**Kick-off: quarter-turn air actuator**

Builders of transfer and turnover machines ask us for a compact drive that swings an arm or turns a part over with plant air alone. We will make a pneumatic rotary actuator, 800 a year.

**Performance**
- Swing 90 degrees, -0/+3, in about 0.3 s at full speed.
- At least 50 N m at 6.9 bar after friction. Supply is filtered air, usually 5.5 to 7 bar and 17.2 bar at most, from the user's valve and throttles.
- The drive train must withstand 159 N m at the shaft.
- Shaft loads: 1,100 N along it, 2,200 N across either end.
- Stop a load of 1 kg m² at both ends without outside dampers.
- Backlash at the shaft under 35 arcminutes.
- No regreasing in service.
- Users must be able to sense the end positions with magnetic switches added outside.

**Fits existing machines**
- Shaft: 1 1/8 inch at both ends, standing 47.6 mm out of each mounting face, with keyways 38.1 mm long for 1/4 inch keys and a 3/8-24 UNF hole in each end.
- Both mounting faces: four 3/8-16 UNC holes on 63.5 x 88.9 mm, centred on the shaft.
- Base: four 3/8-16 UNC holes on a 50.8 mm square, 63.5 mm from the shaft axis.
- Air connections: 1/4 inch NPTF to ASME B1.20.3.

**Limits**
- Envelope 340 x 140 x 190 mm, the last along the shaft.
- Mass 10 kg.

**Shop and suppliers**
We have sheet metal, welding, machining, gear cutting, grinding and assembly. Foundries, forges, moulders, extruders, platers and the usual catalogue houses are within reach.

**Design reasoning**

**1. What the brief asks of the mechanism**

With 10% lost to friction, 50 N m at the shaft needs 55.6 N m from the pistons at 6.9 bar. The parts must also live with 17.2 bar, and stopping the load raises the pressure further. The base puts the shaft 63.5 mm from one side, which limits the pinion and cylinder together.

**2. Two racks, not one**

A vane is hard to seal at its corners, so round pistons push a rack past a pinion. A single rack on a 22.5 mm pitch radius needs 55.6 / 0.0225 = 2.47 kN, so a 67.5 mm bore. It has fewer pieces, but at 17.2 bar its 6.2 kN pushes the shaft sideways on every swing. Two racks on opposite sides form a couple, and while they drive, their side forces cancel. I take two racks and four single-acting cylinders; diagonal pairs push in turn.

**3. Bore and pinion**

- A 38.1 mm bore gives 787 N a rack, so the pitch radius must be 35.3 mm. With about 7 mm from pitch line to rack axis and 21.6 mm of tube radius, that reaches about 64 mm and leaves no wall at the base, 63.5 mm away.
- A 50.8 mm bore has 2,027 mm² and gives 1.40 kN at 6.9 bar. On 22.5 mm, two racks give 62.9 N m, or 56.6 N m after friction.
- The pinion has 18 teeth of module 2.5 at 20 degrees, just above the count where undercutting starts.
- A swing of 91.5 degrees, mid-tolerance, is 35.9 mm of rack travel. In 0.3 s that is 120 mm/s.

**4. Racks that run in the housing**

Guide pads would need adjusting. Each rack is instead a 41.22 mm round bar, flattened and toothed on one side, in a 41.3 mm hard anodised bore. The rack covers the bore's full 76.2 mm at both ends of travel.

The racks are toothed from end to end because they go in after the shaft. The bearings are wider than the space between the racks, so a shaft with both fitted cannot follow them. The racks wind in past the pinion.

**5. Shaft and bearings**

The pinion is cut on its shaft. Its 50 mm tips pass through the 55.04 mm bearing bore, so the shaft slides in with both 6006 bearings already pressed on. They sit 20.8 mm from the middle, just clear of the racks' 20.6 mm radius. A shim and circlip hold each outer ring.

- Side load: 2,200 N at a shaft tip puts 2,200 x 113 / 54.6 = 4.55 kN on the nearer bearing.
- Keyway: on the 21.3 mm circle inside its floor, that load bends with 89 MPa and 159 N m twists with 84 MPa, or 171 MPa combined. Bar at 30 to 34 HRC yields at 650 MPa or more, so one such load is safe; fatigue at the keyway's corners isn't shown and has to be worked out.
- Thrust: the lip outside the circlip is only 2.1 mm, but 1,100 N shears it at 1,100 / (π x 58 x 2.1) = 2.9 MPa.

**6. Stopping the load**

Pistons land on the caps. Before that, a 12 mm spear on the rack enters a floating seal in the cap. The trapped air leaves past a needle over the last 11.6 mm, about 30 degrees. On reversal the seal lifts 0.8 mm and air returns round it.

All four caps have cushions, so two share the stop at each end and, set alike, cancel their push on the shaft. At 17.2 bar each holds back one piston with 17.2 x 2,027 / 1,914 = 18.2 bar. The needles open opposite the ports, since the base would hide them on the rear caps' free side.

With one cushion for each direction, or with one needle of a pair left open, a single cushion would do all the work. I size the parts for that:

- At 17.2 bar it holds back two pistons: 2 x 17.2 x 2,027 / 1,914 = 36.4 bar.
- 1 kg m² at 5.33 rad/s is 14.2 J. Over 11.6 mm that is 1,224 N, another 6.4 bar on average, or 3.2 bar in each of a pair. I design for a 50 bar peak, but the average is already 42.8 bar, so the true peak must be calculated.
- At that peak its mesh carries 9.57 - 3.49 = 6.1 kN. Tooth bending is 6,083 / (33 x 2.5 x 0.309) = 239 MPa.
- Both meshes then push the shaft the same way, with 9.6 kN in all.

**7. Cylinders, caps and pistons**

Boring the cylinders into one block would take a billet nearly 240 mm long and leave four deep bores to hone. Bought cylinder tube already has the polished, hard anodised bore, and its aluminium lets a magnet be sensed from outside.

- Tube: 56 mm outside. At 50 bar the hoop stress is 5 x 25.4 / 2.6 = 49 MPa.
- Tie rods: four 5/16-24 rods a cap. 50 bar pulls at most 2.5 kN on each; 10 N m on the nut preloads about 6.3 kN, so the joint stays shut. The preload presses the tube's narrowed end with 111 MPa.
- Pistons: 36 mm long with two wear bands, a U-cup and a magnet. Each floats 0.3 mm along and 0.15 mm across on its bolt, so the rack cannot cock it. Two crossed slots, 25 mm wide and 0.8 mm deep, open the 38 mm recess in its face to the edge. They leave four pads, 175 mm² in all, which 7.1 kN presses with 41 MPa.

**8. Air, grease and breathing**

There are no cables. The user's hoses go to four 1/4 inch NPTF ports, teed in diagonal pairs through meter-out throttles. The ports open along the shaft, on one side.

PTFE grease, 30 g, is packed for life. The space behind the pistons stays constant in volume and breathes through one plug. A channel beside the front rack keeps that path open where the rack would cover the hole.

**9. Making 800 a year**

This volume suits bar and standard tooling.

- Housing and caps: 6061-T6, milled; housing hard anodised, caps black anodised. Port tapers are single-pointed on the lathe.
- Pinion shaft: 42CrMo4 bar bought hardened and tempered, turned, hobbed, keyed and ground. No quench follows the teeth.
- Racks: the same bar, turned and centreless ground while round, then flattened and toothed.
- Tubes: drawn 6063, only the ends turned.
- Pistons: 6061-T6, turned, the face slots milled.
- Spears: 42CrMo4, turned and hard chromed.
- Needles: C360 brass, turned.
- Tie rods: C45 drawn rod, cut and threaded.
- Label: PET film, printed and die cut. It warns: "No brake. Load can fall when air fails. Fit a brake that closes without air."
- Bought: bearings, shims, circlips, seals, O-rings, wear bands, magnets, nuts and breather.

**10. Assembly and service**

1. Press the bearings on the shaft, slide it in, fit shims and circlips.
2. Grease the racks and wind both in together. With the keyways facing the label side, all four rack ends must stand 8.2 mm out. One tooth wrong shows as 7.85 mm.
3. Then take one cylinder at a time. Stand the tube in the housing. Fit the rings to the piston, slide it in and bolt it to the rack with its spear and thread locker at 10 N m.
4. Screw in its four tie rods. Fit the cap with its seals and needle, and tighten the nuts crosswise to 10 N m.
5. Fit breather and label, test, and set the needles in diagonal pairs, both the same number of turns from their seats.

For service, the same steps run backwards.

**11. Check against the brief**

- Swing 90, -0/+3: 91.5 nominal. The tolerance is ±0.59 mm of rack travel; to be tested on each unit.
- 0.3 s: missed with 1 kg m² at 120 mm/s. Braking evenly over 11.6 mm adds 0.1 s, and the start adds more. The racks must run faster and the cushions take more than 14.2 J; then to be tested.
- 50 N m at 6.9 bar: not yet certain. I calculate 56.6 N m in mid-swing and 51.7 N m at the stops, only 3% over. There a closed 38 mm recess in each landed piston would give only about 32 N m until air creeps between the faces. Open to the edge, it leaves 175 mm² of pads touching: 56.6 x (1 - 175 / 2,027) = 51.7 N m. If friction takes more than 13% instead of the assumed 10%, the start falls short and the pads must shrink, so it is to be tested.
- Withstand 159 N m: met as a single load; 3.5 kN a mesh is below the cushion case. If one rack lands first, it alone can take 7.1 kN, which bends its teeth with 277 MPa against a yield of 650 MPa. For repeated landings, tooth fatigue and flank pressure are still to be calculated.
- 1,100 N thrust: met, with 2.9 MPa of shear and 6 MPa of bending in the circlip's lip, which yields at 240 MPa; the bearing may take half its static rating, about 4.1 kN.
- 2,200 N across: missed at 17.2 bar if one cushion works alone. With the needles set in pairs, the cushions cancel their push on the shaft and leave the nearer bearing 4.55 kN while the load stops, against a static rating of about 8.3 kN. If one rack lands first, its 7.1 kN still makes that 4.55 + 3.55 = 8.1 kN, so the exact rating of the chosen bearing is to be checked. A single cushion, or a pair with one needle open, can bring 4.55 + 4.79 = 9.3 kN at the 50 bar peak, which is over the rating; at 6.9 bar its average load makes it 6.6 kN. A needle can always be left open, so the bearing must be changed for one rated above 9.3 kN, or above the load at the true cushion peak if that is higher. Until then, full side load and full supply pressure must not be combined.
- Stop 1 kg m²: to be tested, at 5.5 bar too. It relies on meter-out throttles; heavier loads need outside dampers. At 5.5 bar and 120 mm/s each cushion of a pair takes 7.1 J and must average 5.5 x 2,027 / 1,914 + 3.2 = 9.0 bar, 1.6 times the supply. A single one would need 21 bar even at 6.9 bar, three times the supply, and a still higher share at 5.5 bar.
- Backlash: 0.08 mm in the teeth and 0.03 mm from rack play give about 17 arcminutes before tolerances; to be tested.
- No regreasing: provided for; life to be tested.
- Magnetic sensing: magnets fitted; switching to be tested.
- Shaft, mounting and port interfaces: met, with 28.57 mm ends 47.6 mm out, 38.1 mm keyways, holes on 63.5 x 88.9 and 50.8 x 50.8 mm, and 1/4-18 NPTF ports.
- Envelope: met, 306.2 x 127.2 x 171.4 mm of 340 x 140 x 190 mm.
- 10 kg: estimated at 7.6 kg, to be weighed.

Known weak spots:
- Only 1.5 mm of wall stands between tie rod threads and tube seats, and 1.3 mm between the base holes and those of the mounting faces. Their strength under tightened threads needs a sum.
- The ports lie 6.5 mm behind one mounting face and the needles 6.5 mm behind the other, so a plate on either must stop short of the caps. Whether plates on existing machines do is a question for the buyer.
- There is no brake: without air, the load is free and can drop on someone. A load that can fall needs a brake on the user's machine that closes when the air fails; the manual and label must say so.

design.py (build123d, millimetres) builds the pieces and their assembly, and ends with product, the parts list, where each made piece names the folder of its shop programs. Its other words: bodies: what moves as one, the first standing still; joins: how the copies of a body hold; joints: a tree, each at 0 in the pose drawn; holds_by: the pair that keeps a setting, or hand, or load; flexible: thin and springy; stops: copies that meet at the end of a range; couples: gears, screws, belts and cables; order: each copy with the way it comes from, and how far; show: about six seconds of the product at work; stands: false if it is held, hung or bolted down; mounted: what a wall, door or bench holds; carries: the load of its use; yearly: how many are made in a year; spec: the ratings, loads, sizes and flows of such a product; drives: what moves each axis; tools: tool points with their payload.

FILE: design.py
"""Double-rack pneumatic rotary actuator, 2 inch bore, 90 degrees, with four cushions and a double keyed shaft."""

import math
from typing import NamedTuple

from build123d import *


INCH = 25.4


class Thread(NamedTuple):
    name: str
    d: float
    pitch: float
    drill: float
    taper: int = 0  # 1 in so many, on the diameter


class Groove(NamedTuple):
    z: float
    w: float
    d: float


MOUNT_THREAD = Thread("3/8-16 UNC", 9.525, INCH / 16, 7.95)
SHAFT_THREAD = Thread("3/8-24 UNF", 9.525, INCH / 24, 8.5)
ROD_THREAD = Thread("5/16-24 UNF", 7.94, INCH / 24, 6.9)
BOLT_THREAD = Thread("5/16-18 UNC", 7.94, INCH / 18, 6.55)
NEEDLE_THREAD = Thread("1/4-28 UNF", 6.35, INCH / 28, 5.45)
# The ports are dryseal taper threads to ASME B1.20.3. On the face: root 13.45, pitch diameter 12.49, crest 11.4; all narrow 1 in 16.
PORT_ROOT_D, PORT_CREST_D, PORT_DEPTH, PIPE_TAPER = 13.45, 11.4, 12, 16
PORT_THREAD = Thread("1/4-18 NPTF", PORT_ROOT_D - PORT_DEPTH / PIPE_TAPER, INCH / 18, 10.7, PIPE_TAPER)  # cut on its taper; drawn plain at its small end
VENT_THREAD = Thread("1/8-27 NPTF", 10.24, INCH / 27, 8.7, PIPE_TAPER)  # taper tapped; drawn plain
DRILL_POINT = 140
SINK = 0.3  # lead-in at the mouth of a tapped hole
EDGE = 0.4  # broken edges
LEAD_IN = 0.5
SEAL_RAMP = (0.55, 1.5)  # a 20 degree lead-in that opens wider than the seal: across, along

# Ratings
BORE = 2 * INCH
SWING = 91.5  # the middle of 90 -0/+3 degrees
PEAK_TORQUE = 159
EFFICIENCY = 0.9
RATED_BAR, MAX_BAR = 6.9, 17.2
RATED_FORCE, PEAK_FORCE = (round(bar / 10 * math.pi * BORE**2 / 4) for bar in (RATED_BAR, MAX_BAR))  # N on each rack
RACK_SPEED = 120  # mm/s: a swing in 0.3 s
THRUST_LOAD, RADIAL_LOAD = 1100, 2200  # N on the shaft
# With meter-out throttles, a pair of cushions stops 14 J (1 kg m2 at full speed) over the last 30 degrees; more needs outside shock absorbers.
CUSHION_BAR = 50  # peak at 250 psi if one cushion of a pair works alone: 36.4 bar hold both driving pistons, and the rest brakes the load

# Gearing
MODULE = 2.5
TEETH = 18
PRESSURE_ANGLE = 20
PINION_BACKLASH, RACK_BACKLASH = 0.03, 0.05  # with the racks' play in their bores, under 35 arcminutes at the shaft
PITCH_R = MODULE * TEETH / 2
TIP_R, ROOT_R = PITCH_R + MODULE, PITCH_R - 1.25 * MODULE
TOOTH_PITCH = math.pi * MODULE
TRAVEL_PER_DEGREE = math.radians(PITCH_R)
STROKE = SWING * TRAVEL_PER_DEGREE

# Housing
HOUSING_X, HOUSING_Y, HOUSING_Z = 4 * INCH, 5 * INCH, 3 * INCH
RACK_SPACING = 2.5 * INCH
RACK_BORE = 41.3  # hard anodised and greased, it is the rack's bearing; the coat takes 0.025 of the play
TUBE_SEAT_D, TUBE_SEAT_DEPTH = 55.1, 12.7
FACE_PATTERN = (2.5 * INCH, 3.5 * INCH)
FACE_DEPTH = 12.7
BASE_PATTERN, BASE_DEPTH = (2 * INCH, 2 * INCH), 11  # base mounting, clear of the tie rod holes
ROD_SQUARE = 46.7
ROD_ENGAGEMENT, ROD_TAP_DEPTH = 12.7, 14.5
VENT_Z = 17.5
VENT_DEPTH, VENT_PASSAGE_D, VENT_PASSAGE_DEPTH = 8.4, 4, 25  # tapped so deep that the plug wedges just under the face
CHANNEL_D, CHANNEL_Y, CHANNEL_DEPTH = 5, -44.2, 54  # leads from the vent along the front rack
LABEL_W, LABEL_H, LABEL_T, LABEL_R, LABEL_Z = 48, 33, 0.2, 2, -16.5

# Ball bearing 6006 with its DIN 988 shim; the DIN 472 circlips
BEARING_ID, BEARING_OD, BEARING_W = 30, 55, 13
BEARING_BORE = BEARING_OD + 0.04  # H7 once anodised: the shaft slides in and out with both bearings on it
INNER_RING_OD, OUTER_RING_ID, BEARING_SEAL_RECESS = 38.2, 49, 0.5
BEARING_Z = 20.8  # inner face from the middle
SHIM_ID, SHIM_OD, SHIM_T = 45, 54.9, 0.2  # chosen from 0.1 to 0.3 thick to set the end float


class Circlip(NamedTuple):
    groove: float
    slot: float
    t: float
    lug: float
    back: float
    hole: float
    gap: float


BEARING_CLIP = Circlip(groove=58, slot=2.15, t=2, lug=6.8, back=5, hole=2.5, gap=8)
NEEDLE_CLIP = Circlip(groove=9.4, slot=0.9, t=0.8, lug=2.5, back=1.3, hole=1, gap=2.6)
CLIP_Z = BEARING_Z + BEARING_W + SHIM_T
CLIP_GROOVE_TOP = CLIP_Z + BEARING_CLIP.t  # the lip beyond is shorter than the standard's; rated thrust bends it by 6 MPa

# Pinion shaft: 1 1/8 inch ends with ANSI B17.1 keyways
SHAFT_D, SHAFT_L, SHAFT_CHAMFER = 28.57, 171.4, 1
JOURNAL_D, JOURNAL_END = BEARING_ID + 0.012, 35  # m5 seat of the bearing
RELIEF_D, RELIEF_W = 29.2, 2  # grinding relief
SHOULDER_D = 36
GEAR_W, GEAR_CHAMFER = 35, 1
KEYWAY_W, KEYWAY_L, KEYWAY_DEPTH = 6.37, 38.1, 3.65  # for the 1/4 inch key of the user's hub
SHAFT_TAP_DEPTH = 14.3

# Caps
CAP_X = 119  # inner face from the middle
CAP_W, CAP_T = 63.3, 24.6
ROD_HOLE_D = 8.4
SPIGOT_D, SPIGOT_H = 50.7, 6  # centres the tube and stops the piston
SPIGOT_GROOVE = Groove(1.6, 2.4, 48)  # for the tube's O-ring, from the spigot's end
STOP_X = CAP_X - SPIGOT_H
PORT_Z, PORT_MOUTH_D = CAP_T / 2, 14.2  # the port is on the underside
PASSAGE_D, PASSAGE_DEPTH = 13, 18.5
PORT_DRILL_DEPTH = 29  # into the air passage
CUSHION_MOUTH_D, CUSHION_GROOVE = 17, Groove(2, 7, 20)  # the cushion seal floats in it; from the spigot's end
NEEDLE_OFFSET, NEEDLE_Z = 5, 15.1  # the needle is opposite the port, where the base does not hide it
NEEDLE_MOUTH_D = 9
NEEDLE_MOUTH_DEPTH, NEEDLE_CLIP_DEPTH = 5.5, 0.9
NEEDLE_BORE_D, NEEDLE_BORE_DEPTH = 8, 11.8  # its floor stops a forced needle half a turn past the seat
NEEDLE_RAMP = 30  # degrees, from the mouth into the O-ring's bore
NEEDLE_TAP_DEPTH, NEEDLE_SEAT_DEPTH = 19.2, 22.5
ORIFICE_D, ORIFICE_DEPTH = 2.4, 30  # into the air passage, beyond the spear's tip
BYPASS_D, BYPASS_OFFSET, BYPASS_FROM_SIDE = 2.5, 6.3, 20.7  # clear of the cushion seal's groove

# Tubes, tie rods and ASME B18.2.2 nuts
TUBE_OD, TUBE_PILOT_D, TUBE_STEP_GAP = 56, 55, 1.6
TUBE_X = HOUSING_X / 2 - TUBE_SEAT_DEPTH
TUBE_L = CAP_X - TUBE_X
TUBE_CHAMFER = 0.2
ROD_L, ROD_INNER_THREAD, ROD_OUTER_THREAD, ROD_CHAMFER = 115, 15, 15, 0.6
ROD_X = HOUSING_X / 2 - ROD_ENGAGEMENT
NUT_AF, NUT_H = 12.7, 6.75

# Pistons, measured from the face that pushes the rack
PISTON_D, PISTON_L = 50.4, 36
BAND_ID, BAND_T, BAND_W, BAND_GAP = 47.7, 1.5, 4.9, 2
SEAL_ID, SEAL_H, SEAL_LIP = 41.3, 4.8, 0.5
MAGNET_ID, MAGNET_OD, MAGNET_W, MAGNET_GAP = 42, 49.6, 3.9, 1
BAND_GROOVES = (Groove(2, 5, BAND_ID), Groove(29, 5, BAND_ID))
WAIST = Groove(8.5, 4.5, 32)
MAGNET_GROOVE = Groove(14.5, 4, MAGNET_ID)
SEAL_GROOVE = Groove(21.5, 5.2, SEAL_ID)
PISTON_GROOVES = (*BAND_GROOVES, WAIST, MAGNET_GROOVE, SEAL_GROOVE)
PISTON_HOLE_D, PISTON_COUNTERBORE_D = 9.8, 15
BOLT_GLAND_D, BOLT_GLAND_DEPTH = 12.3, 3.9  # with its ramp
BOLT_GLAND_RAMP = (0.45, 0.8)  # across, along: so short that the bolt's head pushes the O-ring through it
FACE_RELIEF_D, FACE_RELIEF_DEPTH = 38, 0.8  # lets air behind a piston that has landed
FACE_SLOT_W = 25  # two crossed slots lead that air to the edge and leave four pads, 175 mm2 in all

# Piston bolts: cushion spears on the shank of an ASME B18.3 shoulder screw 3/8 x 3/4
BOLT_D, BOLT_SHOULDER_L, BOLT_THREAD_L = 9.5, 19.05, 12.7
BOLT_NECK_D, BOLT_NECK_W = 6, 2.5
BOLT_HEAD_D, BOLT_HEAD_H = 14.3, 6.35
BOLT_SOCKET_AF, BOLT_SOCKET_DEPTH = 4.76, 4
PISTON_FLOAT = 0.3  # the bolt seats on its shoulder, and its head never clamps the piston
PISTON_WEB = BOLT_SHOULDER_L - PISTON_FLOAT
SPEAR_D, SPEAR_REACH, SPEAR_TIP_D, SPEAR_TAPER_L = 12, 19, 9.8, 3
SOCKET_CHIP_ROOM = 1.5

# Racks
RACK_D = RACK_BORE - 0.08
RACK_L = 2 * (STOP_X - PISTON_L) - STROKE
RACK_PITCH_Y = RACK_SPACING / 2 - PITCH_R
RACK_GAPS = 15  # toothed from end to end, so that a rack winds in and out past the pinion
RACK_CHAMFER, RACK_TAP_DEPTH = 1, 15
RACK_SINK = 0.15  # leaves a seat for the bolt's shoulder

# Floating cushion seal for a 12 mm spear and a 20 x 7 groove
CUSHION_SEAL_OD, CUSHION_SEAL_H, CUSHION_SEAL_LIP = 19.8, 6.2, 0.5
FLUTES, FLUTE_W, FLUTE_DEPTH = 6, 3, 1.2  # incoming air passes through them, round the lifted seal
CUSHION_LIFT = CUSHION_GROOVE.w - CUSHION_SEAL_H
CUSHION_SEAL_X = STOP_X + CUSHION_GROOVE.z + CUSHION_LIFT

# Cushion needle, measured down from its top
NEEDLE_COLLAR_D, NEEDLE_COLLAR_L = 8.8, 1.2  # meets the circlip when fully open
NEEDLE_HEAD_D, NEEDLE_HEAD_L = 7.9, 7.4
NEEDLE_GROOVE = Groove(4.9, 1.6, 6.1)  # its O-ring stays in the bore over the whole travel
NEEDLE_NECK_D, NEEDLE_NECK_W, NEEDLE_THREAD_END = 5, 1.8, 14.6
NEEDLE_STEM_D, NEEDLE_TIP_D, NEEDLE_CONE = 3, 1.6, 10
NEEDLE_SOCKET_AF, NEEDLE_SOCKET_DEPTH = 3.18, 2.5  # for a 1/8 inch key
NEEDLE_OPEN_TURNS, NEEDLE_OUT_TURNS = 0.5, 2  # from its seat, and on to the circlip
NEEDLE_SUNK = NEEDLE_CLIP_DEPTH + NEEDLE_CLIP.t + NEEDLE_OUT_TURNS * NEEDLE_THREAD.pitch
NEEDLE_SEAT_Z = NEEDLE_SEAT_DEPTH - NEEDLE_SUNK - NEEDLE_OPEN_TURNS * NEEDLE_THREAD.pitch
NEEDLE_CONE_Z = NEEDLE_SEAT_Z - (NEEDLE_STEM_D - ORIFICE_D) / 2 / math.tan(math.radians(NEEDLE_CONE))
NEEDLE_L = NEEDLE_SEAT_Z + (ORIFICE_D - NEEDLE_TIP_D) / 2 / math.tan(math.radians(NEEDLE_CONE))

# O-rings, bore and cord
TUBE_ORING, BOLT_ORING, NEEDLE_ORING = (47.5, 1.8), (9.25, 1.78), (6, 1.2)

# Flush breather plug
VENT_L, VENT_SUNK, VENT_SOCKET_AF, VENT_SOCKET_DEPTH, VENT_HOLE_D = 6.4, 0.5, 4.76, 3.5, 2.5

UP = (Align.CENTER, Align.CENTER, Align.MIN)
DOWN = (Align.CENTER, Align.CENTER, Align.MAX)


def point_length(d):
    return d / 2 / math.tan(math.radians(DRILL_POINT / 2))


def drill_depth(thread, depth):
    """Full-diameter depth of the tap drill under a blind thread."""
    return round(depth + 1.6 * thread.pitch, 1)


def drilled_hole(d, depth):
    """Cuts a blind hole with the drill's point at each current location."""
    Cylinder(d / 2, depth, align=DOWN, mode=Mode.SUBTRACT)
    with Locations((0, 0, -depth)):
        Cone(0, d / 2, point_length(d), align=DOWN, mode=Mode.SUBTRACT)


def lead_in(d, size=LEAD_IN):
    """Cuts a 45 degree mouth on a hole at each current location."""
    Cone(d / 2, d / 2 + size, size, align=DOWN, mode=Mode.SUBTRACT)


def seal_ramp(d, across, along):
    """Cuts a slender mouth for a seal on a bore at each current location."""
    Cone(d / 2, d / 2 + across, along, align=DOWN, mode=Mode.SUBTRACT)


def tapped_hole(thread, depth, sink=SINK):
    """Cuts a countersunk blind thread at each current location."""
    Cylinder(thread.d / 2, depth, align=DOWN, mode=Mode.SUBTRACT)
    drilled_hole(thread.drill, drill_depth(thread, depth))
    lead_in(thread.d, sink)


def half_section(points):
    """The closed (radius, z) outline of a turned piece."""
    with BuildSketch(Plane.XZ) as section:
        with BuildLine():
            Polyline(*points, close=True)
        make_face()
    return section.sketch


def hexagon(across_flats, z):
    with BuildSketch(Plane.XY.offset(z)) as outline:
        RegularPolygon(across_flats / 2, 6, major_radius=False)
    return outline.sketch


def make_housing():
    broad_faces = [Plane.XY.offset(HOUSING_Z / 2), (-Plane.XY).offset(HOUSING_Z / 2)]
    tube_faces = [Plane((side * HOUSING_X / 2, 0, 0), x_dir=(0, 1, 0), z_dir=(side, 0, 0)) for side in (1, -1)]
    with BuildPart() as housing:
        Box(HOUSING_X, HOUSING_Y, HOUSING_Z)
        chamfer(housing.edges(), EDGE)
        Hole(BEARING_BORE / 2)  # both bearing seats in one bore
        with Locations(*broad_faces):
            lead_in(BEARING_BORE)
            with Locations((0, 0, CLIP_GROOVE_TOP - HOUSING_Z / 2)):
                Cylinder(BEARING_CLIP.groove / 2, BEARING_CLIP.slot, align=DOWN, mode=Mode.SUBTRACT)
            with GridLocations(*FACE_PATTERN, 2, 2):
                tapped_hole(MOUNT_THREAD, FACE_DEPTH)
        with Locations(*tube_faces), GridLocations(RACK_SPACING, 0, 2, 1):
            Cylinder(RACK_BORE / 2, HOUSING_X / 2, align=DOWN, mode=Mode.SUBTRACT)
            Cylinder(TUBE_SEAT_D / 2, TUBE_SEAT_DEPTH, align=DOWN, mode=Mode.SUBTRACT)
            lead_in(TUBE_SEAT_D)
            with Locations((0, 0, -TUBE_SEAT_DEPTH)):
                lead_in(RACK_BORE)
            with GridLocations(ROD_SQUARE, ROD_SQUARE, 2, 2):
                tapped_hole(ROD_THREAD, ROD_TAP_DEPTH)
        with Locations(Plane((0, HOUSING_Y / 2, 0), x_dir=(1, 0, 0), z_dir=(0, 1, 0))), GridLocations(*BASE_PATTERN, 2, 2):
            tapped_hole(MOUNT_THREAD, BASE_DEPTH)
        with Locations(Plane.XZ.offset(HOUSING_Y / 2)), Locations((0, VENT_Z)):  # vent of the gear chamber
            tapped_hole(VENT_THREAD, VENT_DEPTH)
            drilled_hole(VENT_PASSAGE_D, VENT_PASSAGE_DEPTH)
        with Locations(tube_faces[0]), Locations((CHANNEL_Y, VENT_Z)):
            drilled_hole(CHANNEL_D, CHANNEL_DEPTH)
    return housing.part


def tooth_gap():
    """The space between two involute teeth, about the x axis."""
    base_r = PITCH_R * math.cos(math.radians(PRESSURE_ANGLE))

    def involute(r):
        angle = math.acos(base_r / r)
        return math.tan(angle) - angle

    def flank(r):
        angle = (TOOTH_PITCH / 2 + PINION_BACKLASH) / 2 / PITCH_R - involute(PITCH_R) + involute(max(r, base_r))
        return r * math.cos(angle), r * math.sin(angle)

    rise = TIP_R + 0.3 - base_r
    points = [flank(base_r + rise * (k / 6) ** 2) for k in range(7)]
    with BuildSketch() as gap:
        with BuildLine():
            Spline(*points)
            Line(flank(ROOT_R), points[0])
            mirror(about=Plane.XZ)
            (x0, y0), (x1, y1) = flank(ROOT_R), points[-1]
            ThreePointArc((x0, y0), (ROOT_R, 0), (x0, -y0))
            ThreePointArc((x1, y1), (TIP_R + 0.3, 0), (x1, -y1))
        make_face()
    return gap.sketch


def shaft_outline():
    """(radius, z) from one tip to the gear."""
    end_r, journal_r, tip = SHAFT_D / 2, JOURNAL_D / 2, SHAFT_L / 2
    return [(end_r - SHAFT_CHAMFER, tip), (end_r, tip - SHAFT_CHAMFER), (end_r, JOURNAL_END), (journal_r, JOURNAL_END - SHAFT_CHAMFER),
            (journal_r, BEARING_Z + RELIEF_W), (RELIEF_D / 2, BEARING_Z + RELIEF_W), (RELIEF_D / 2, BEARING_Z), (SHOULDER_D / 2, BEARING_Z),
            (SHOULDER_D / 2, GEAR_W / 2), (TIP_R - GEAR_CHAMFER, GEAR_W / 2), (TIP_R, GEAR_W / 2 - GEAR_CHAMFER)]


def make_pinion_shaft():
    half = [(0, SHAFT_L / 2), *shaft_outline()]
    with BuildPart() as shaft:
        revolve(half_section(half + [(r, -z) for r, z in reversed(half)]), Axis.Z)
        with BuildSketch():  # a tooth stands in line with the keyways
            with PolarLocations(0, TEETH, start_angle=180 / TEETH):
                add(tooth_gap())
        extrude(amount=GEAR_W / 2, both=True, mode=Mode.SUBTRACT)
        with BuildSketch(Plane.YZ.offset(SHAFT_D / 2)):
            with GridLocations(0, SHAFT_L, 1, 2):
                SlotOverall(2 * KEYWAY_L, KEYWAY_W, rotation=90)
        extrude(amount=-KEYWAY_DEPTH, mode=Mode.SUBTRACT)
        with Locations(Plane.XY.offset(SHAFT_L / 2), (-Plane.XY).offset(SHAFT_L / 2)):
            tapped_hole(SHAFT_THREAD, SHAFT_TAP_DEPTH)
    return shaft.part


def make_rack():
    """Along z, with its teeth toward +y."""
    tip_y, depth = RACK_PITCH_Y + MODULE, 2.25 * MODULE
    mouth = TOOTH_PITCH / 2 + RACK_BACKLASH + 2 * MODULE * math.tan(math.radians(PRESSURE_ANGLE))
    floor = mouth - 2 * depth * math.tan(math.radians(PRESSURE_ANGLE))
    with BuildPart() as rack:
        Cylinder(RACK_D / 2, RACK_L)
        chamfer(rack.edges().filter_by(GeomType.CIRCLE), RACK_CHAMFER)
        split(bisect_by=Plane.ZX.offset(tip_y), keep=Keep.BOTTOM)
        with BuildSketch(Plane.YZ):
            with GridLocations(0, TOOTH_PITCH, 1, RACK_GAPS):
                Polygon((tip_y, -mouth / 2), (tip_y, mouth / 2), (tip_y - depth, floor / 2), (tip_y - depth, -floor / 2), align=None)
        extrude(amount=RACK_D / 2, both=True, mode=Mode.SUBTRACT)
        with Locations(Plane.XY.offset(RACK_L / 2), (-Plane.XY).offset(RACK_L / 2)):
            tapped_hole(BOLT_THREAD, RACK_TAP_DEPTH, RACK_SINK)
    return rack.part


def make_tube():
    """The end at z = 0 stands in the housing."""
    pilot_r, outer_r, bore_r = TUBE_PILOT_D / 2, TUBE_OD / 2, BORE / 2
    step = outer_r - pilot_r
    low, high = TUBE_SEAT_DEPTH + TUBE_STEP_GAP, TUBE_L - TUBE_STEP_GAP
    across, along = SEAL_RAMP
    with BuildPart() as tube:
        revolve(half_section([
            (bore_r + across, 0), (pilot_r - TUBE_CHAMFER, 0), (pilot_r, TUBE_CHAMFER), (pilot_r, low), (outer_r, low + step),
            (outer_r, high - step), (pilot_r, high), (pilot_r, TUBE_L - TUBE_CHAMFER), (pilot_r - TUBE_CHAMFER, TUBE_L),
            (bore_r + across, TUBE_L), (bore_r, TUBE_L - along), (bore_r, along)]), Axis.Z)
    return tube.part


def make_cushion_cap():
    """The inner face lies on z = 0 with the spigot below it, and the port opens toward +x.

    The cushion seal floats in a groove, and the needle throttles its bypass from the -x side.
    """
    step = (NEEDLE_MOUTH_D - NEEDLE_BORE_D) / 2
    spigot_r, groove = SPIGOT_D / 2, SPIGOT_GROOVE
    spigot = [(0, 0), (spigot_r - LEAD_IN, 0), (spigot_r, LEAD_IN), (spigot_r, groove.z), (groove.d / 2, groove.z),
              (groove.d / 2, groove.z + groove.w), (spigot_r, groove.z + groove.w), (spigot_r, SPIGOT_H), (0, SPIGOT_H)]
    with BuildPart() as cap:
        Box(CAP_W, CAP_W, CAP_T, align=UP)
        chamfer(cap.edges(), EDGE)
        revolve(half_section([(r, z - SPIGOT_H) for r, z in spigot]), Axis.Z)
        with Locations((-Plane.XY).offset(SPIGOT_H)):
            Hole(PASSAGE_D / 2, SPIGOT_H + PASSAGE_DEPTH)
        with GridLocations(ROD_SQUARE, ROD_SQUARE, 2, 2):
            Hole(ROD_HOLE_D / 2)
            with Locations(-Plane.XY):
                lead_in(ROD_HOLE_D)
        with Locations(Plane.YZ.offset(CAP_W / 2)), Locations((0, PORT_Z)):  # 1/4-18 NPTF port
            tapped_hole(PORT_THREAD, PORT_DEPTH, (PORT_MOUTH_D - PORT_THREAD.d) / 2)
            drilled_hole(PORT_THREAD.drill, PORT_DRILL_DEPTH)
        with Locations((-Plane.XY).offset(SPIGOT_H)):
            Hole(CUSHION_MOUTH_D / 2, CUSHION_GROOVE.z)
            lead_in(CUSHION_MOUTH_D)
            with Locations((0, 0, -CUSHION_GROOVE.z)):
                Cylinder(CUSHION_GROOVE.d / 2, CUSHION_GROOVE.w, align=DOWN, mode=Mode.SUBTRACT)
        with Locations(Plane((-CAP_W / 2, 0, 0), x_dir=(0, -1, 0), z_dir=(-1, 0, 0))), Locations((NEEDLE_OFFSET, NEEDLE_Z)):
            for d, depth in ((NEEDLE_MOUTH_D, NEEDLE_MOUTH_DEPTH), (NEEDLE_BORE_D, NEEDLE_BORE_DEPTH), (NEEDLE_THREAD.d, NEEDLE_TAP_DEPTH),
                             (NEEDLE_THREAD.drill, NEEDLE_SEAT_DEPTH), (ORIFICE_D, ORIFICE_DEPTH)):
                Cylinder(d / 2, depth, align=DOWN, mode=Mode.SUBTRACT)
            lead_in(NEEDLE_MOUTH_D, SINK)
            with Locations((0, 0, -NEEDLE_CLIP_DEPTH)):
                Cylinder(NEEDLE_CLIP.groove / 2, NEEDLE_CLIP.slot, align=DOWN, mode=Mode.SUBTRACT)
            with Locations((0, 0, -NEEDLE_MOUTH_DEPTH)):
                seal_ramp(NEEDLE_BORE_D, step, step / math.tan(math.radians(NEEDLE_RAMP)))
        with Locations((BYPASS_FROM_SIDE - CAP_W / 2, -BYPASS_OFFSET, -SPIGOT_H)):
            Cylinder(BYPASS_D / 2, SPIGOT_H + NEEDLE_Z, align=UP, mode=Mode.SUBTRACT)
    return cap.part


def make_tie_rod():
    with BuildPart() as rod:
        Cylinder(ROD_THREAD.d / 2, ROD_L, align=UP)
        chamfer(rod.edges().filter_by(GeomType.CIRCLE), ROD_CHAMFER)
    return rod.part


def make_piston():
    with BuildPart() as piston:
        Cylinder(PISTON_D / 2, PISTON_L, align=UP)
        chamfer(piston.edges().filter_by(GeomType.CIRCLE), LEAD_IN)
        with BuildSketch(Plane.XZ):
            for groove in PISTON_GROOVES:
                with Locations((groove.d / 2, groove.z)):
                    Rectangle(PISTON_D / 2, groove.w, align=Align.MIN)
        revolve(axis=Axis.Z, mode=Mode.SUBTRACT)
        Hole(PISTON_HOLE_D / 2)
        with Locations(-Plane.XY):
            lead_in(PISTON_HOLE_D, SINK)
        with Locations((0, 0, PISTON_L)):
            Hole(FACE_RELIEF_D / 2, FACE_RELIEF_DEPTH)
            for length, width in ((BORE, FACE_SLOT_W), (FACE_SLOT_W, BORE)):
                Box(length, width, FACE_RELIEF_DEPTH, align=DOWN, mode=Mode.SUBTRACT)
            Hole(PISTON_COUNTERBORE_D / 2, PISTON_L - PISTON_WEB)
            Hole(BOLT_GLAND_D / 2, PISTON_L - PISTON_WEB + BOLT_GLAND_DEPTH)
        with Locations((0, 0, PISTON_L - FACE_RELIEF_DEPTH)):
            lead_in(PISTON_COUNTERBORE_D)
        with Locations((0, 0, PISTON_WEB)):
            seal_ramp(BOLT_GLAND_D, *BOLT_GLAND_RAMP)
    return piston.part


def bolt_outline():
    """(radius, z) of a piston bolt from the thread's tip to the top of its head; the shoulder seats on z = 0."""
    thread_r, neck_r, head_top = BOLT_THREAD.d / 2, BOLT_NECK_D / 2, BOLT_SHOULDER_L + BOLT_HEAD_H
    return [(0, -BOLT_THREAD_L), (neck_r, -BOLT_THREAD_L), (thread_r, thread_r - neck_r - BOLT_THREAD_L), (thread_r, -BOLT_NECK_W), (neck_r, -BOLT_NECK_W), (neck_r, 0),
            (BOLT_D / 2, 0), (BOLT_D / 2, BOLT_SHOULDER_L), (BOLT_HEAD_D / 2, BOLT_SHOULDER_L), (BOLT_HEAD_D / 2, head_top - LEAD_IN), (BOLT_HEAD_D / 2 - LEAD_IN, head_top)]


def make_cushion_spear():
    tip = PISTON_L + SPEAR_REACH
    with BuildPart() as spear:
        revolve(half_section([*bolt_outline(), (SPEAR_D / 2, BOLT_SHOULDER_L + BOLT_HEAD_H), (SPEAR_D / 2, tip - SPEAR_TAPER_L), (SPEAR_TIP_D / 2, tip), (0, tip)]), Axis.Z)
        extrude(hexagon(BOLT_SOCKET_AF, tip), -BOLT_SOCKET_DEPTH, mode=Mode.SUBTRACT)
        with Locations((0, 0, tip)):
            drilled_hole(BOLT_SOCKET_AF, BOLT_SOCKET_DEPTH + SOCKET_CHIP_ROOM)
    return spear.part


def make_cushion_seal():
    """The lip and the fluted face at z = 0 look toward the piston; the plain back seats in the cap."""
    r, w = SPEAR_D / 2, (CUSHION_SEAL_OD - SPEAR_D) / 2
    shape = [(1, 0), (1, 1), (0.05, 1), (0.05, 0.7), (-CUSHION_SEAL_LIP / w, 0.26), (0.05, 0.12), (0.2, 0.15), (0.33, 0.5), (0.55, 0)]  # across and up
    with BuildPart() as seal:
        revolve(half_section([(r + u * w, v * CUSHION_SEAL_H) for u, v in shape]), Axis.Z)
        with PolarLocations(CUSHION_SEAL_OD / 2, FLUTES):
            Box(2 * FLUTE_DEPTH, FLUTE_W, CUSHION_SEAL_H, align=UP, mode=Mode.SUBTRACT)
            Box(1.4 * w, FLUTE_W, FLUTE_DEPTH, align=UP, mode=Mode.SUBTRACT)
    return seal.part


def make_cushion_needle():
    """The top lies on z = 0, and the cone points to -z."""
    head_r, neck_r, thread_r, stem_r = NEEDLE_HEAD_D / 2, NEEDLE_NECK_D / 2, NEEDLE_THREAD.d / 2, NEEDLE_STEM_D / 2
    collar_r, groove, neck_end = NEEDLE_COLLAR_D / 2, NEEDLE_GROOVE, NEEDLE_HEAD_L + NEEDLE_NECK_W
    outline = [(0, 0), (collar_r - SINK, 0), (collar_r, SINK), (collar_r, NEEDLE_COLLAR_L), (head_r, NEEDLE_COLLAR_L),
               (head_r, groove.z), (groove.d / 2, groove.z), (groove.d / 2, groove.z + groove.w), (head_r, groove.z + groove.w),
               (head_r, NEEDLE_HEAD_L - SINK), (head_r - SINK, NEEDLE_HEAD_L), (neck_r, NEEDLE_HEAD_L), (neck_r, neck_end), (thread_r, neck_end),
               (thread_r, NEEDLE_THREAD_END - thread_r + neck_r), (neck_r, NEEDLE_THREAD_END), (stem_r, NEEDLE_THREAD_END), (stem_r, NEEDLE_CONE_Z), (NEEDLE_TIP_D / 2, NEEDLE_L), (0, NEEDLE_L)]
    with BuildPart() as needle:
        revolve(half_section([(r, -z) for r, z in outline]), Axis.Z)
        extrude(hexagon(NEEDLE_SOCKET_AF, 0), -NEEDLE_SOCKET_DEPTH, mode=Mode.SUBTRACT)
        drilled_hole(NEEDLE_SOCKET_AF, NEEDLE_SOCKET_DEPTH + SOCKET_CHIP_ROOM)
    return needle.part


def make_label():
    with BuildPart() as label:
        with BuildSketch():
            RectangleRounded(LABEL_W, LABEL_H, LABEL_R)
        extrude(amount=LABEL_T)
    return label.part


def make_ring(inner_d, outer_d, width):
    with BuildPart() as ring:
        Cylinder(outer_d / 2, width, align=UP)
        Hole(inner_d / 2)
    return ring.part


def make_bearing_inner_ring():
    with BuildPart() as ring:
        add(make_ring(BEARING_ID, INNER_RING_OD, BEARING_W))
        chamfer(ring.edges().filter_by(GeomType.CIRCLE).group_by(SortBy.RADIUS)[0], LEAD_IN)
    return ring.part


def make_bearing_outer_ring():
    with BuildPart() as ring:  # one body with the balls and both seals
        add(make_ring(INNER_RING_OD + 0.1, BEARING_OD, BEARING_W))
        chamfer(ring.edges().filter_by(GeomType.CIRCLE).group_by(SortBy.RADIUS)[-1], LEAD_IN)
        with Locations((0, 0, 0), (0, 0, BEARING_W)):
            Hole(OUTER_RING_ID / 2, BEARING_SEAL_RECESS)
    return ring.part


def make_circlip(clip):
    """DIN 472, sprung into its groove, with the gap toward -y."""
    outer = clip.groove / 2
    reach, across = outer - clip.lug + clip.hole, clip.gap / 2 + clip.hole
    turn = math.asin(across / reach)
    with BuildPart() as ring:
        with BuildSketch() as flat:
            Circle(outer + clip.back)
            with Locations((0, -0.2 * clip.back)):
                Circle(outer - 0.8 * clip.back, mode=Mode.SUBTRACT)
            with Locations(Rot(Z=math.degrees(turn))), Locations((-clip.gap / 4, -outer)):
                Rectangle(2 * clip.hole + clip.gap / 2, 2 * clip.lug)
            mirror(about=Plane.YZ)
            Circle(outer, mode=Mode.INTERSECT)
            Rectangle(clip.gap, 2 * outer, align=(Align.CENTER, Align.MAX), mode=Mode.SUBTRACT)
            fillet(flat.vertices(), 0.2 * clip.back)
            with Locations(*[(side * across, -reach * math.cos(turn)) for side in (-1, 1)]):
                Circle(clip.hole / 2, mode=Mode.SUBTRACT)
        extrude(amount=clip.t)
    return ring.part


def make_o_ring(bore, cord):
    with BuildPart() as ring:
        Torus((bore + cord) / 2, cord / 2)
    return ring.part


def make_piston_seal():
    """A U-cup with its heel on z = 0; both lips press."""
    r, w = SEAL_ID / 2, (BORE - SEAL_ID) / 2
    shape = [(0.5, 0.45), (0.28, 1), (0.08, 1), (-SEAL_LIP / w, 0.85), (0.04, 0.35), (0.04, 0)]  # across and up, of the inner half
    shape += [(1 - u, v) for u, v in reversed(shape[1:])]
    with BuildPart() as seal:
        revolve(half_section([(r + u * w, v * SEAL_H) for u, v in shape]), Axis.Z)
    return seal.part


def make_wear_band():
    with BuildPart() as band:
        add(make_ring(BAND_ID, BAND_ID + 2 * BAND_T, BAND_W))
        with Locations((BAND_ID / 2, 0, BAND_W / 2)):  # scarf joint
            Box(4 * BAND_T, BAND_GAP, 3 * BAND_W, rotation=(45, 0, 0), mode=Mode.SUBTRACT)
    return band.part


def make_magnet_ring():
    with BuildPart() as magnet:
        add(make_ring(MAGNET_ID, MAGNET_OD, MAGNET_W))
        with Locations((-MAGNET_ID / 2, 0, 0)):  # split, to open over the piston's lands
            Box(MAGNET_ID / 2, MAGNET_GAP, MAGNET_W, align=UP, mode=Mode.SUBTRACT)
    return magnet.part


def make_nut():
    corner = NUT_AF / math.sqrt(3)
    bevel = (corner - NUT_AF / 2) * math.tan(math.radians(30))
    with BuildPart() as nut:
        extrude(hexagon(NUT_AF, 0), NUT_H)
        revolve(half_section([(0, 0), (NUT_AF / 2, 0), (corner, bevel), (corner, NUT_H - bevel), (NUT_AF / 2, NUT_H), (0, NUT_H)]), Axis.Z, mode=Mode.INTERSECT)
        Hole(ROD_THREAD.d / 2)
    return nut.part


def make_vent_plug():
    with BuildPart() as plug:
        Cylinder(VENT_THREAD.d / 2, VENT_L, align=DOWN)
        chamfer(plug.edges().filter_by(GeomType.CIRCLE), LEAD_IN)
        extrude(hexagon(VENT_SOCKET_AF, 0), -VENT_SOCKET_DEPTH, mode=Mode.SUBTRACT)
        Hole(VENT_HOLE_D / 2)
    return plug.part


# Places. The shaft stands at the clockwise end of its swing: the front rack is fully left, the rear rack fully right.
MIDDLE_Z = SHAFT_L / 2
MIDDLE = Pos(0, 0, MIDDLE_Z)
CYLINDERS = [(-1, -1), (1, -1), (-1, 1), (1, 1)]  # (side, row): left front, right front, left rear, right rear
CORNERS = [(u * ROD_SQUARE / 2, v * ROD_SQUARE / 2) for u in (-1, 1) for v in (-1, 1)]
SHAFT_PLACE = MIDDLE * Rot(Z=-90 - SWING / 2)  # the keyways face the label at mid-stroke
BEARING_SIDES = [MIDDLE, MIDDLE * Rot(Y=180)]


def cylinder_place(side, row, distance):
    """On a cylinder's axis at that distance from the middle, with z outward and x down."""
    return MIDDLE * Plane((side * distance, row * RACK_SPACING / 2, 0), x_dir=(0, 0, -1), z_dir=(side, 0, 0)).location


def piston_place(side, row, z=0.0):
    return cylinder_place(side, row, RACK_L / 2 + side * row * STROKE / 2 + z)


def needle_place(side, row, depth=NEEDLE_SUNK):
    """On a needle's axis at that depth below the cap's face, with z outward."""
    return MIDDLE * Pos(side * (CAP_X + NEEDLE_Z), row * RACK_SPACING / 2 - side * NEEDLE_OFFSET, CAP_W / 2 - depth)

if __name__ == "__main__":
    rack, tube, cushion_cap, tie_rod, nut, piston = make_rack(), make_tube(), make_cushion_cap(), make_tie_rod(), make_nut(), make_piston()
    inner_ring, outer_ring, shim = make_bearing_inner_ring(), make_bearing_outer_ring(), make_ring(SHIM_ID, SHIM_OD, SHIM_T)
    bearing_clip, needle_clip = make_circlip(BEARING_CLIP), make_circlip(NEEDLE_CLIP)
    seal, band, magnet = make_piston_seal(), make_wear_band(), make_magnet_ring()
    spear, cushion_seal, needle = make_cushion_spear(), make_cushion_seal(), make_cushion_needle()
    tube_ring, bolt_ring, needle_ring = (make_o_ring(*size) for size in (TUBE_ORING, BOLT_ORING, NEEDLE_ORING))
    assembly = Compound(children=[
        MIDDLE * make_housing(),  # Housing-1
        SHAFT_PLACE * make_pinion_shaft(),  # Pinion shaft-1
        *[place * Pos(0, 0, BEARING_Z) * inner_ring for place in BEARING_SIDES],  # Bearing inner ring
        *[place * Pos(0, 0, BEARING_Z) * outer_ring for place in BEARING_SIDES],  # Bearing outer ring
        *[place * Pos(0, 0, CLIP_Z - SHIM_T) * shim for place in BEARING_SIDES],  # Shim
        *[place * Pos(0, 0, CLIP_Z) * bearing_clip for place in BEARING_SIDES],  # Bearing circlip
        *[cylinder_place(-row, row, -STROKE / 2) * rack for row in (-1, 1)],  # Rack
        *[piston_place(*at) * piston for at in CYLINDERS],  # Piston
        *[piston_place(*at, SEAL_GROOVE.z) * seal for at in CYLINDERS],  # Piston seal
        *[piston_place(*at, groove.z) * band for at in CYLINDERS for groove in BAND_GROOVES],  # Wear band
        *[piston_place(*at, MAGNET_GROOVE.z) * magnet for at in CYLINDERS],  # Magnet ring
        *[piston_place(*at, PISTON_WEB - BOLT_GLAND_DEPTH + BOLT_ORING[1] / 2) * bolt_ring for at in CYLINDERS],  # Bolt O-ring
        *[piston_place(*at) * spear for at in CYLINDERS],  # Cushion spear
        *[cylinder_place(*at, TUBE_X) * tube for at in CYLINDERS],  # Tube
        *[cylinder_place(*at, STOP_X + SPIGOT_GROOVE.z + SPIGOT_GROOVE.w / 2) * tube_ring for at in CYLINDERS],  # Tube O-ring
        *[cylinder_place(*at, CAP_X) * cushion_cap for at in CYLINDERS],  # Cushion cap
        *[cylinder_place(*at, CUSHION_SEAL_X) * cushion_seal for at in CYLINDERS],  # Cushion seal
        *[needle_place(*at) * needle for at in CYLINDERS],  # Cushion needle
        *[needle_place(*at, NEEDLE_SUNK + NEEDLE_GROOVE.z + NEEDLE_GROOVE.w / 2) * needle_ring for at in CYLINDERS],  # Needle O-ring
        *[needle_place(*at, NEEDLE_CLIP_DEPTH + NEEDLE_CLIP.t) * needle_clip for at in CYLINDERS],  # Needle circlip
        *[cylinder_place(*at, ROD_X) * Pos(*corner) * tie_rod for at in CYLINDERS for corner in CORNERS],  # Tie rod
        *[cylinder_place(*at, CAP_X + CAP_T) * Pos(*corner) * nut for at in CYLINDERS for corner in CORNERS],  # Nut
        MIDDLE * Pos(0, VENT_SUNK - HOUSING_Y / 2, VENT_Z) * Rot(X=90) * make_vent_plug(),  # Vent plug-1
        MIDDLE * Pos(0, -HOUSING_Y / 2, LABEL_Z) * Rot(X=90) * make_label(),  # Label-1
    ])


def thread(kind, male, start, end):
    return {"male": male, "d": kind.d, "pitch": kind.pitch, "from": list(start), "to": list(end), **({"taper": f"1:{kind.taper}"} if kind.taper else {})}


def point(place):
    return list(place.position)


def copies(name, numbers):
    return [f"{name}-{n}" for n in numbers]


def cap_threads():
    needle_ends = [(depth - CAP_W / 2, -NEEDLE_OFFSET, NEEDLE_Z) for depth in (NEEDLE_BORE_DEPTH, NEEDLE_TAP_DEPTH)]
    return [thread(PORT_THREAD, False, (CAP_W / 2, 0, PORT_Z), (CAP_W / 2 - PORT_DEPTH, 0, PORT_Z)), thread(NEEDLE_THREAD, False, *needle_ends)]


def piston_rings(n):
    return [f"Magnet ring-{n}", f"Piston seal-{n}", *copies("Wear band", (2 * n - 1, 2 * n))]


def piston_set(n):
    return [f"Piston-{n}", f"Bolt O-ring-{n}", *piston_rings(n), BOLTS[n - 1]]


def piston_steps(n, out):
    """Fits tube n, slides its piston in with the seal's heel first, and bolts that to the rack."""
    inward = [-v for v in out]
    return [{"put": [f"Tube-{n}"], "from": out, "travel": 60},
            {"group": f"piston {n}", "steps": [{"put": [f"Piston-{n}"]}, *[{"put": [ring], "from": out, "travel": 45} for ring in piston_rings(n)]]},
            {"put": [f"@piston {n}"], "from": out, "travel": 90},
            {"group": f"bolt {n}", "steps": [{"put": [BOLTS[n - 1]]}, {"put": [f"Bolt O-ring-{n}"], "from": inward, "travel": 35}]},
            {"put": [f"@bolt {n}"], "from": out, "travel": 100}]


def cap_steps(n, out):
    """Fits out cap n, the cushion seal with its lip toward the piston, then closes its cylinder."""
    inward, four = [-v for v in out], range(4 * n - 3, 4 * n + 1)
    cushion = [{"put": [f"Cushion seal-{n}"], "from": inward, "travel": 15},
               {"group": f"needle {n}", "steps": [{"put": [f"Cushion needle-{n}"]}, {"put": [f"Needle O-ring-{n}"], "from": [0, 0, -1], "travel": 20}]},
               {"put": [f"@needle {n}"], "from": [0, 0, 1], "travel": 30},
               {"put": [f"Needle circlip-{n}"], "from": [0, 0, 1], "travel": 10}]
    return [{"put": copies("Tie rod", four), "from": out, "travel": 30},
            {"group": f"cap {n}", "steps": [{"put": [CAPS[n - 1]]}, {"put": [f"Tube O-ring-{n}"], "from": inward, "travel": 10}, *cushion]},
            {"put": [f"@cap {n}"], "from": out, "travel": 45},
            {"put": copies("Nut", four), "from": out, "travel": 20}]


def port(side, row):
    return point(cylinder_place(side, row, CAP_X + PORT_Z) * Pos(CAP_W / 2 - 2, 0, 0))


def cushion_flows(name, side, row):
    """With the spear in its seal, air leaves only past the needle, and comes back round the lifted seal."""
    swing = CUSHIONED if side == row else SWING - CUSHIONED
    room = point(cylinder_place(side, row, STOP_X - CUSHIONED * TRAVEL_PER_DEGREE / 2) * Pos(BORE / 3, 0, 0))
    shut = {"swing": swing, f"{name} needle": NEEDLE_SHUT, f"{name} bushing": 0}
    return [{"of": "air", "bar": CUSHION_BAR, "in": room, "out": port(side, row), "open": {**shut, f"{name} needle": NEEDLE_OPEN}, "shut": shut},
            {"of": "air", "bar": MAX_BAR, "in": port(side, row), "out": room, "open": {**shut, f"{name} bushing": CUSHION_LIFT}, "shut": shut}]


CUSHIONED = 15  # degrees from an end: half-way through the cushion
CYLINDER_NAMES = ["left front", "right front", "left rear", "right rear"]
CAPS = copies("Cushion cap", range(1, 5))
BOLTS = copies("Cushion spear", range(1, 5))
OUTWARD = [[side, 0, 0] for side, _ in CYLINDERS]
BLACK = "black anodised"
BEARING = "deep groove ball bearing 6006-2RS, 30 x 55 x 13, 13.8 kN"
NEEDLE_OPEN, NEEDLE_SHUT = -360 * NEEDLE_OUT_TURNS, 360 * NEEDLE_OPEN_TURNS
BOLT_THREADS = [thread(BOLT_THREAD, True, (0, 0, -BOLT_NECK_W), (0, 0, -BOLT_THREAD_L))]

product = {
    "name": "Double-rack pneumatic rotary actuator 90 degrees",
    "yearly": 800,
    "pieces": {
        "Housing": {"folder": "housing", "material": "aluminium 6061-T6", "finish": BLACK,
                    "threads": [thread(ROD_THREAD, False, (side * HOUSING_X / 2, row * RACK_SPACING / 2 + u, v), (side * (HOUSING_X / 2 - ROD_TAP_DEPTH), row * RACK_SPACING / 2 + u, v))
                                for side, row in CYLINDERS for u, v in CORNERS]
                    + [thread(VENT_THREAD, False, (0, -HOUSING_Y / 2, VENT_Z), (0, VENT_DEPTH - HOUSING_Y / 2, VENT_Z))]},
        # Pinion and racks are cut from bar that is sold hardened and tempered through, 30 to 34 HRC, so that no quench follows the teeth
        "Pinion shaft": {"folder": "pinion_shaft", "material": "alloy steel 42CrMo4", "finish": "blackened steel"},
        "Rack": {"folder": "rack", "material": "alloy steel 42CrMo4", "finish": "ground steel",
                 "threads": [thread(BOLT_THREAD, False, (0, 0, end * RACK_L / 2), (0, 0, end * (RACK_L / 2 - RACK_TAP_DEPTH))) for end in (1, -1)]},
        "Tube": {"folder": "tube", "material": "aluminium 6063-T6", "finish": "satin hard anodised aluminium"},
        "Cushion cap": {"folder": "cushion_cap", "material": "aluminium 6061-T6", "finish": BLACK, "threads": cap_threads()},
        "Tie rod": {"folder": "tie_rod", "material": "steel C45", "finish": "blackened steel",
                    "threads": [thread(ROD_THREAD, True, (0, 0, 0), (0, 0, ROD_INNER_THREAD)), thread(ROD_THREAD, True, (0, 0, ROD_L - ROD_OUTER_THREAD), (0, 0, ROD_L))]},
        "Piston": {"folder": "piston", "material": "aluminium 6061-T6", "finish": "aluminium"},
        "Cushion spear": {"folder": "cushion_spear", "material": "alloy steel 42CrMo4", "finish": "chrome", "threads": BOLT_THREADS},
        "Cushion needle": {"folder": "cushion_needle", "material": "brass C360", "finish": "brass",
                           "threads": [thread(NEEDLE_THREAD, True, (0, 0, -NEEDLE_HEAD_L - NEEDLE_NECK_W), (0, 0, -NEEDLE_THREAD_END))]},
        "Label": {"folder": "label", "material": "PET", "finish": "#b4b6b8 plastic"},
        "Bearing inner ring": {"bought": BEARING, "material": "bearing steel 100Cr6", "finish": "steel", "grams": 38},
        "Bearing outer ring": {"bought": BEARING, "material": "bearing steel 100Cr6", "finish": "blackened steel", "grams": 80},
        "Shim": {"bought": "shim ring 45 x 55 x 0.2, steel, DIN 988", "material": "spring steel", "finish": "blackened steel", "grams": 1.2},
        "Bearing circlip": {"bought": "bore circlip DIN 472 55 x 2, groove 58 x 2.15", "material": "spring steel", "finish": "blackened spring steel", "grams": 10, "flexible": True},
        "Needle circlip": {"bought": "bore circlip DIN 472 9 x 0.8, groove 9.4 x 0.9", "material": "spring steel", "finish": "blackened spring steel", "grams": 0.18, "flexible": True},
        "Piston seal": {"bought": "U-cup piston seal 1 5/8 x 2 x 3/16, polyurethane 90 Shore A, 100 bar", "material": "TPU", "finish": "black rubber", "grams": 3.4},
        "Cushion seal": {"bought": "floating cushion seal 12 x 20 x 7 with check flutes, polyurethane 93 Shore A, 100 bar", "material": "TPU", "finish": "#c9a45c rubber", "grams": 1.1},
        "Wear band": {"bought": "split wear ring for a 2 inch bore, 4.9 x 1.5, filled PTFE", "material": "PTFE", "finish": "#4a3b2c plastic", "grams": 2.5, "flexible": True},
        "Magnet ring": {"bought": "split flexible piston magnet ring 42 x 49.6 x 3.9, ferrite in nitrile", "material": "rubber NBR", "finish": "#4b4038 rubber", "grams": 7.7},
        "Tube O-ring": {"bought": "ORING {}x{}".format(*TUBE_ORING), "material": "rubber NBR"},
        "Bolt O-ring": {"bought": "ORING {}x{}".format(*BOLT_ORING), "material": "rubber NBR"},
        "Needle O-ring": {"bought": "ORING {}x{}".format(*NEEDLE_ORING), "material": "rubber NBR"},
        "Nut": {"bought": "hexagon nut ASME B18.2.2 5/16-24 UNF, grade 8", "material": "steel C45", "finish": "blackened steel", "grams": 4.7,
                "threads": [thread(ROD_THREAD, False, (0, 0, 0), (0, 0, NUT_H))]},
        "Vent plug": {"bought": "flush breather plug 1/8-27 NPTF, hexagon socket 3/16", "material": "mild steel S235", "finish": "blackened steel", "grams": 3.4,
                      "threads": [thread(VENT_THREAD, True, (0, 0, 0), (0, 0, -VENT_L))]},
    },
    "bodies": {
        "frame": ["Housing-1"],
        "shaft": ["Pinion shaft-1", *copies("Bearing inner ring", (1, 2))],
        # Each piston floats 0.3 along and 0.15 across on its bolt, and is listed as moving with its rack
        "front rack": ["Rack-1", *piston_set(1), *piston_set(2)],
        "rear rack": ["Rack-2", *piston_set(3), *piston_set(4)],
        **{f"{name} needle": [f"Cushion needle-{n}", f"Needle O-ring-{n}"] for n, name in enumerate(CYLINDER_NAMES, 1)},
        **{f"{name} bushing": [f"Cushion seal-{n}"] for n, name in enumerate(CYLINDER_NAMES, 1)},
    },
    # Piston bolts and tie rods go in with thread locker; the bolts and the nuts are tightened to 10 N m.
    "joins": [
        *[[f"Bearing inner ring-{n}", "Pinion shaft-1", "press"] for n in (1, 2)],
        *[[f"Bearing circlip-{n}", "Housing-1", "snap"] for n in (1, 2)],
        *[[f"Needle circlip-{n}", CAPS[n - 1], "snap"] for n in range(1, 5)],
        ["Label-1", "Housing-1", "glue"],
    ],
    "joints": [
        {"name": "swing", "type": "hinge", "on": "frame", "moves": "shaft", "at": point(MIDDLE), "axis": [0, 0, 1], "range": [0, SWING]},
        {"name": "front rack", "type": "slide", "on": "frame", "moves": "front rack", "at": point(cylinder_place(1, -1, 0)), "axis": [1, 0, 0], "range": [0, STROKE]},
        {"name": "rear rack", "type": "slide", "on": "frame", "moves": "rear rack", "at": point(cylinder_place(1, 1, 0)), "axis": [-1, 0, 0], "range": [0, STROKE]},
        *[{"name": f"{name} needle", "type": "screw", "on": "frame", "moves": f"{name} needle", "at": point(needle_place(*at)), "axis": [0, 0, -1], "pitch": NEEDLE_THREAD.pitch,
           "range": [NEEDLE_OPEN, NEEDLE_SHUT], "holds_by": [f"Needle O-ring-{n}", CAPS[n - 1]]} for n, (name, at) in enumerate(zip(CYLINDER_NAMES, CYLINDERS), 1)],
        # Each cushion seal is a floating bushing: exhaust air seats it; incoming air lifts it across its groove and passes round it.
        # It is also free to turn
        *[{"name": f"{name} bushing", "type": "slide", "on": "frame", "moves": f"{name} bushing", "at": point(cylinder_place(side, row, CUSHION_SEAL_X)), "axis": [-side, 0, 0],
           "range": [0, CUSHION_LIFT], "holds_by": "load"} for name, (side, row) in zip(CYLINDER_NAMES, CYLINDERS)],
    ],
    # The racks turn the pinion; the mesh is stated the other way round, in mm a degree
    "couples": [{"follows": name, "drive": "swing", "ratio": TRAVEL_PER_DEGREE, "between": [f"Rack-{n}", "Pinion shaft-1"]} for n, name in ((1, "front rack"), (2, "rear rack"))],
    "stops": [
        *[{"joint": name, "at": at, "between": [f"Piston-{n}", CAPS[n - 1]]}
          for n, name, at in ((1, "front rack", 0), (2, "front rack", STROKE), (3, "rear rack", STROKE), (4, "rear rack", 0))],
        *[{"joint": f"{name} needle", "at": NEEDLE_SHUT, "between": [f"Cushion needle-{n}", CAPS[n - 1]]} for n, name in enumerate(CYLINDER_NAMES, 1)],
        *[{"joint": f"{name} needle", "at": NEEDLE_OPEN, "between": [f"Cushion needle-{n}", f"Needle circlip-{n}"]} for n, name in enumerate(CYLINDER_NAMES, 1)],
    ],
    # Two diagonal cylinders push at a time: 2 x 20.27 cm2 on a pitch radius of 22.5 mm give 63 N m at 100 psi and 157 N m at 250 psi.
    # There are no electrics: the user's 5/2 valve feeds the four ports in diagonal pairs through meter-out throttles, and a dump valve upstream is the stop.
    # There is one axis. Each rack has a single-acting cylinder at each end, of which one is named
    "drives": [{"joint": name, "by": [f"Tube-{n}", f"Piston-{n}"], "rated": RATED_FORCE, "peak": PEAK_FORCE, "speed": RACK_SPEED, "brake": False}
               for n, name in ((1, "front rack"), (4, "rear rack"))],
    "tools": [{"on": "Pinion shaft-1", "at": [0, 0, SHAFT_L], "payload_kg": round(THRUST_LOAD / 9.81)}],  # the bearings' thrust rating; its inertia must stay within the cushions' 14 J
    "carries": [{"on": ["Pinion shaft-1"], "newtons": THRUST_LOAD}, {"on": ["Pinion shaft-1"], "newtons": RADIAL_LOAD, "way": [0, 1, 0]}],
    # Packed with PTFE grease for life: 30 g on the teeth, the racks' backs and their bores, and a film on tubes, seals, wear bands and spears.
    "order": [
        {"put": ["Housing-1"]},
        {"group": "pinion", "steps": [{"put": ["Pinion shaft-1"]},
                                      *[{"put": [f"Bearing inner ring-{n}", f"Bearing outer ring-{n}"], "from": [0, 0, end], "travel": 70} for n, end in ((1, 1), (2, -1))]]},
        {"put": ["@pinion"], "from": [0, 0, 1], "travel": 130},
        *[{"put": [f"{ring}-{n}"], "from": [0, 0, end], "travel": 70} for n, end in ((1, 1), (2, -1)) for ring in ("Shim", "Bearing circlip")],
        # The greased racks are gripped by their flats and wound in together; their first gaps mesh with the keyways 140 degrees short of the label.
        # They are timed when all four rack ends stand 8.2 out of the housing and the keyways face the label. They wind out the same way for service.
        {"put": ["Rack-1"], "from": [-1, 0, 0], "travel": 110},
        {"put": ["Rack-2"], "from": [1, 0, 0], "travel": 110},
        *[step for n, out in enumerate(OUTWARD, 1) for step in piston_steps(n, out) + cap_steps(n, out)],
        {"put": ["Vent plug-1"], "from": [0, -1, 0], "travel": 15},
        {"put": ["Label-1"], "from": [0, -1, 0], "travel": 10},
    ],
    "show": [{"move": {"swing": angle}, "seconds": seconds} for angle, seconds in ((SWING, 1.6), (SWING, 0.4), (0, 1.6), (0, 0.4), (SWING, 1), (0, 1))],
    "stands": False,
    "mounted": ["Housing-1"],
    "spec": {
        "size": [2 * (ROD_X + ROD_L), HOUSING_Y, SHAFT_L],
        "grams": 7600,
        "mates": [*[[cap, "1/4 NPT"] for cap in CAPS], ["Housing-1", "3/8-16"], ["Pinion shaft-1", "3/8-24"]],
        "flows": [{"of": "air", "bar": MAX_BAR, "in": port(side, row),
                   "out": point(cylinder_place(side, row, STOP_X - STROKE / 4) * Pos(BORE / 3, 0, 0)), "open": {"swing": SWING / 2}, "bore": 6} for side, row in CYLINDERS]
        + [flow for name, at in zip(CYLINDER_NAMES, CYLINDERS) for flow in cushion_flows(name, *at)],
        # The push of both racks is stated on the front one
        "work": [{"drive": "front rack", "by": "fluid", "out": "swing", "travel": 90, "newtons": round(EFFICIENCY * 2 * RATED_FORCE * PITCH_R), "rated": 2 * RATED_FORCE}],
        "loads": [{"joint": "swing", "newton_metres": PEAK_TORQUE}, *[{"in": f"Tube-{n}", "bar": CUSHION_BAR} for n in range(1, 5)]],
    },
}
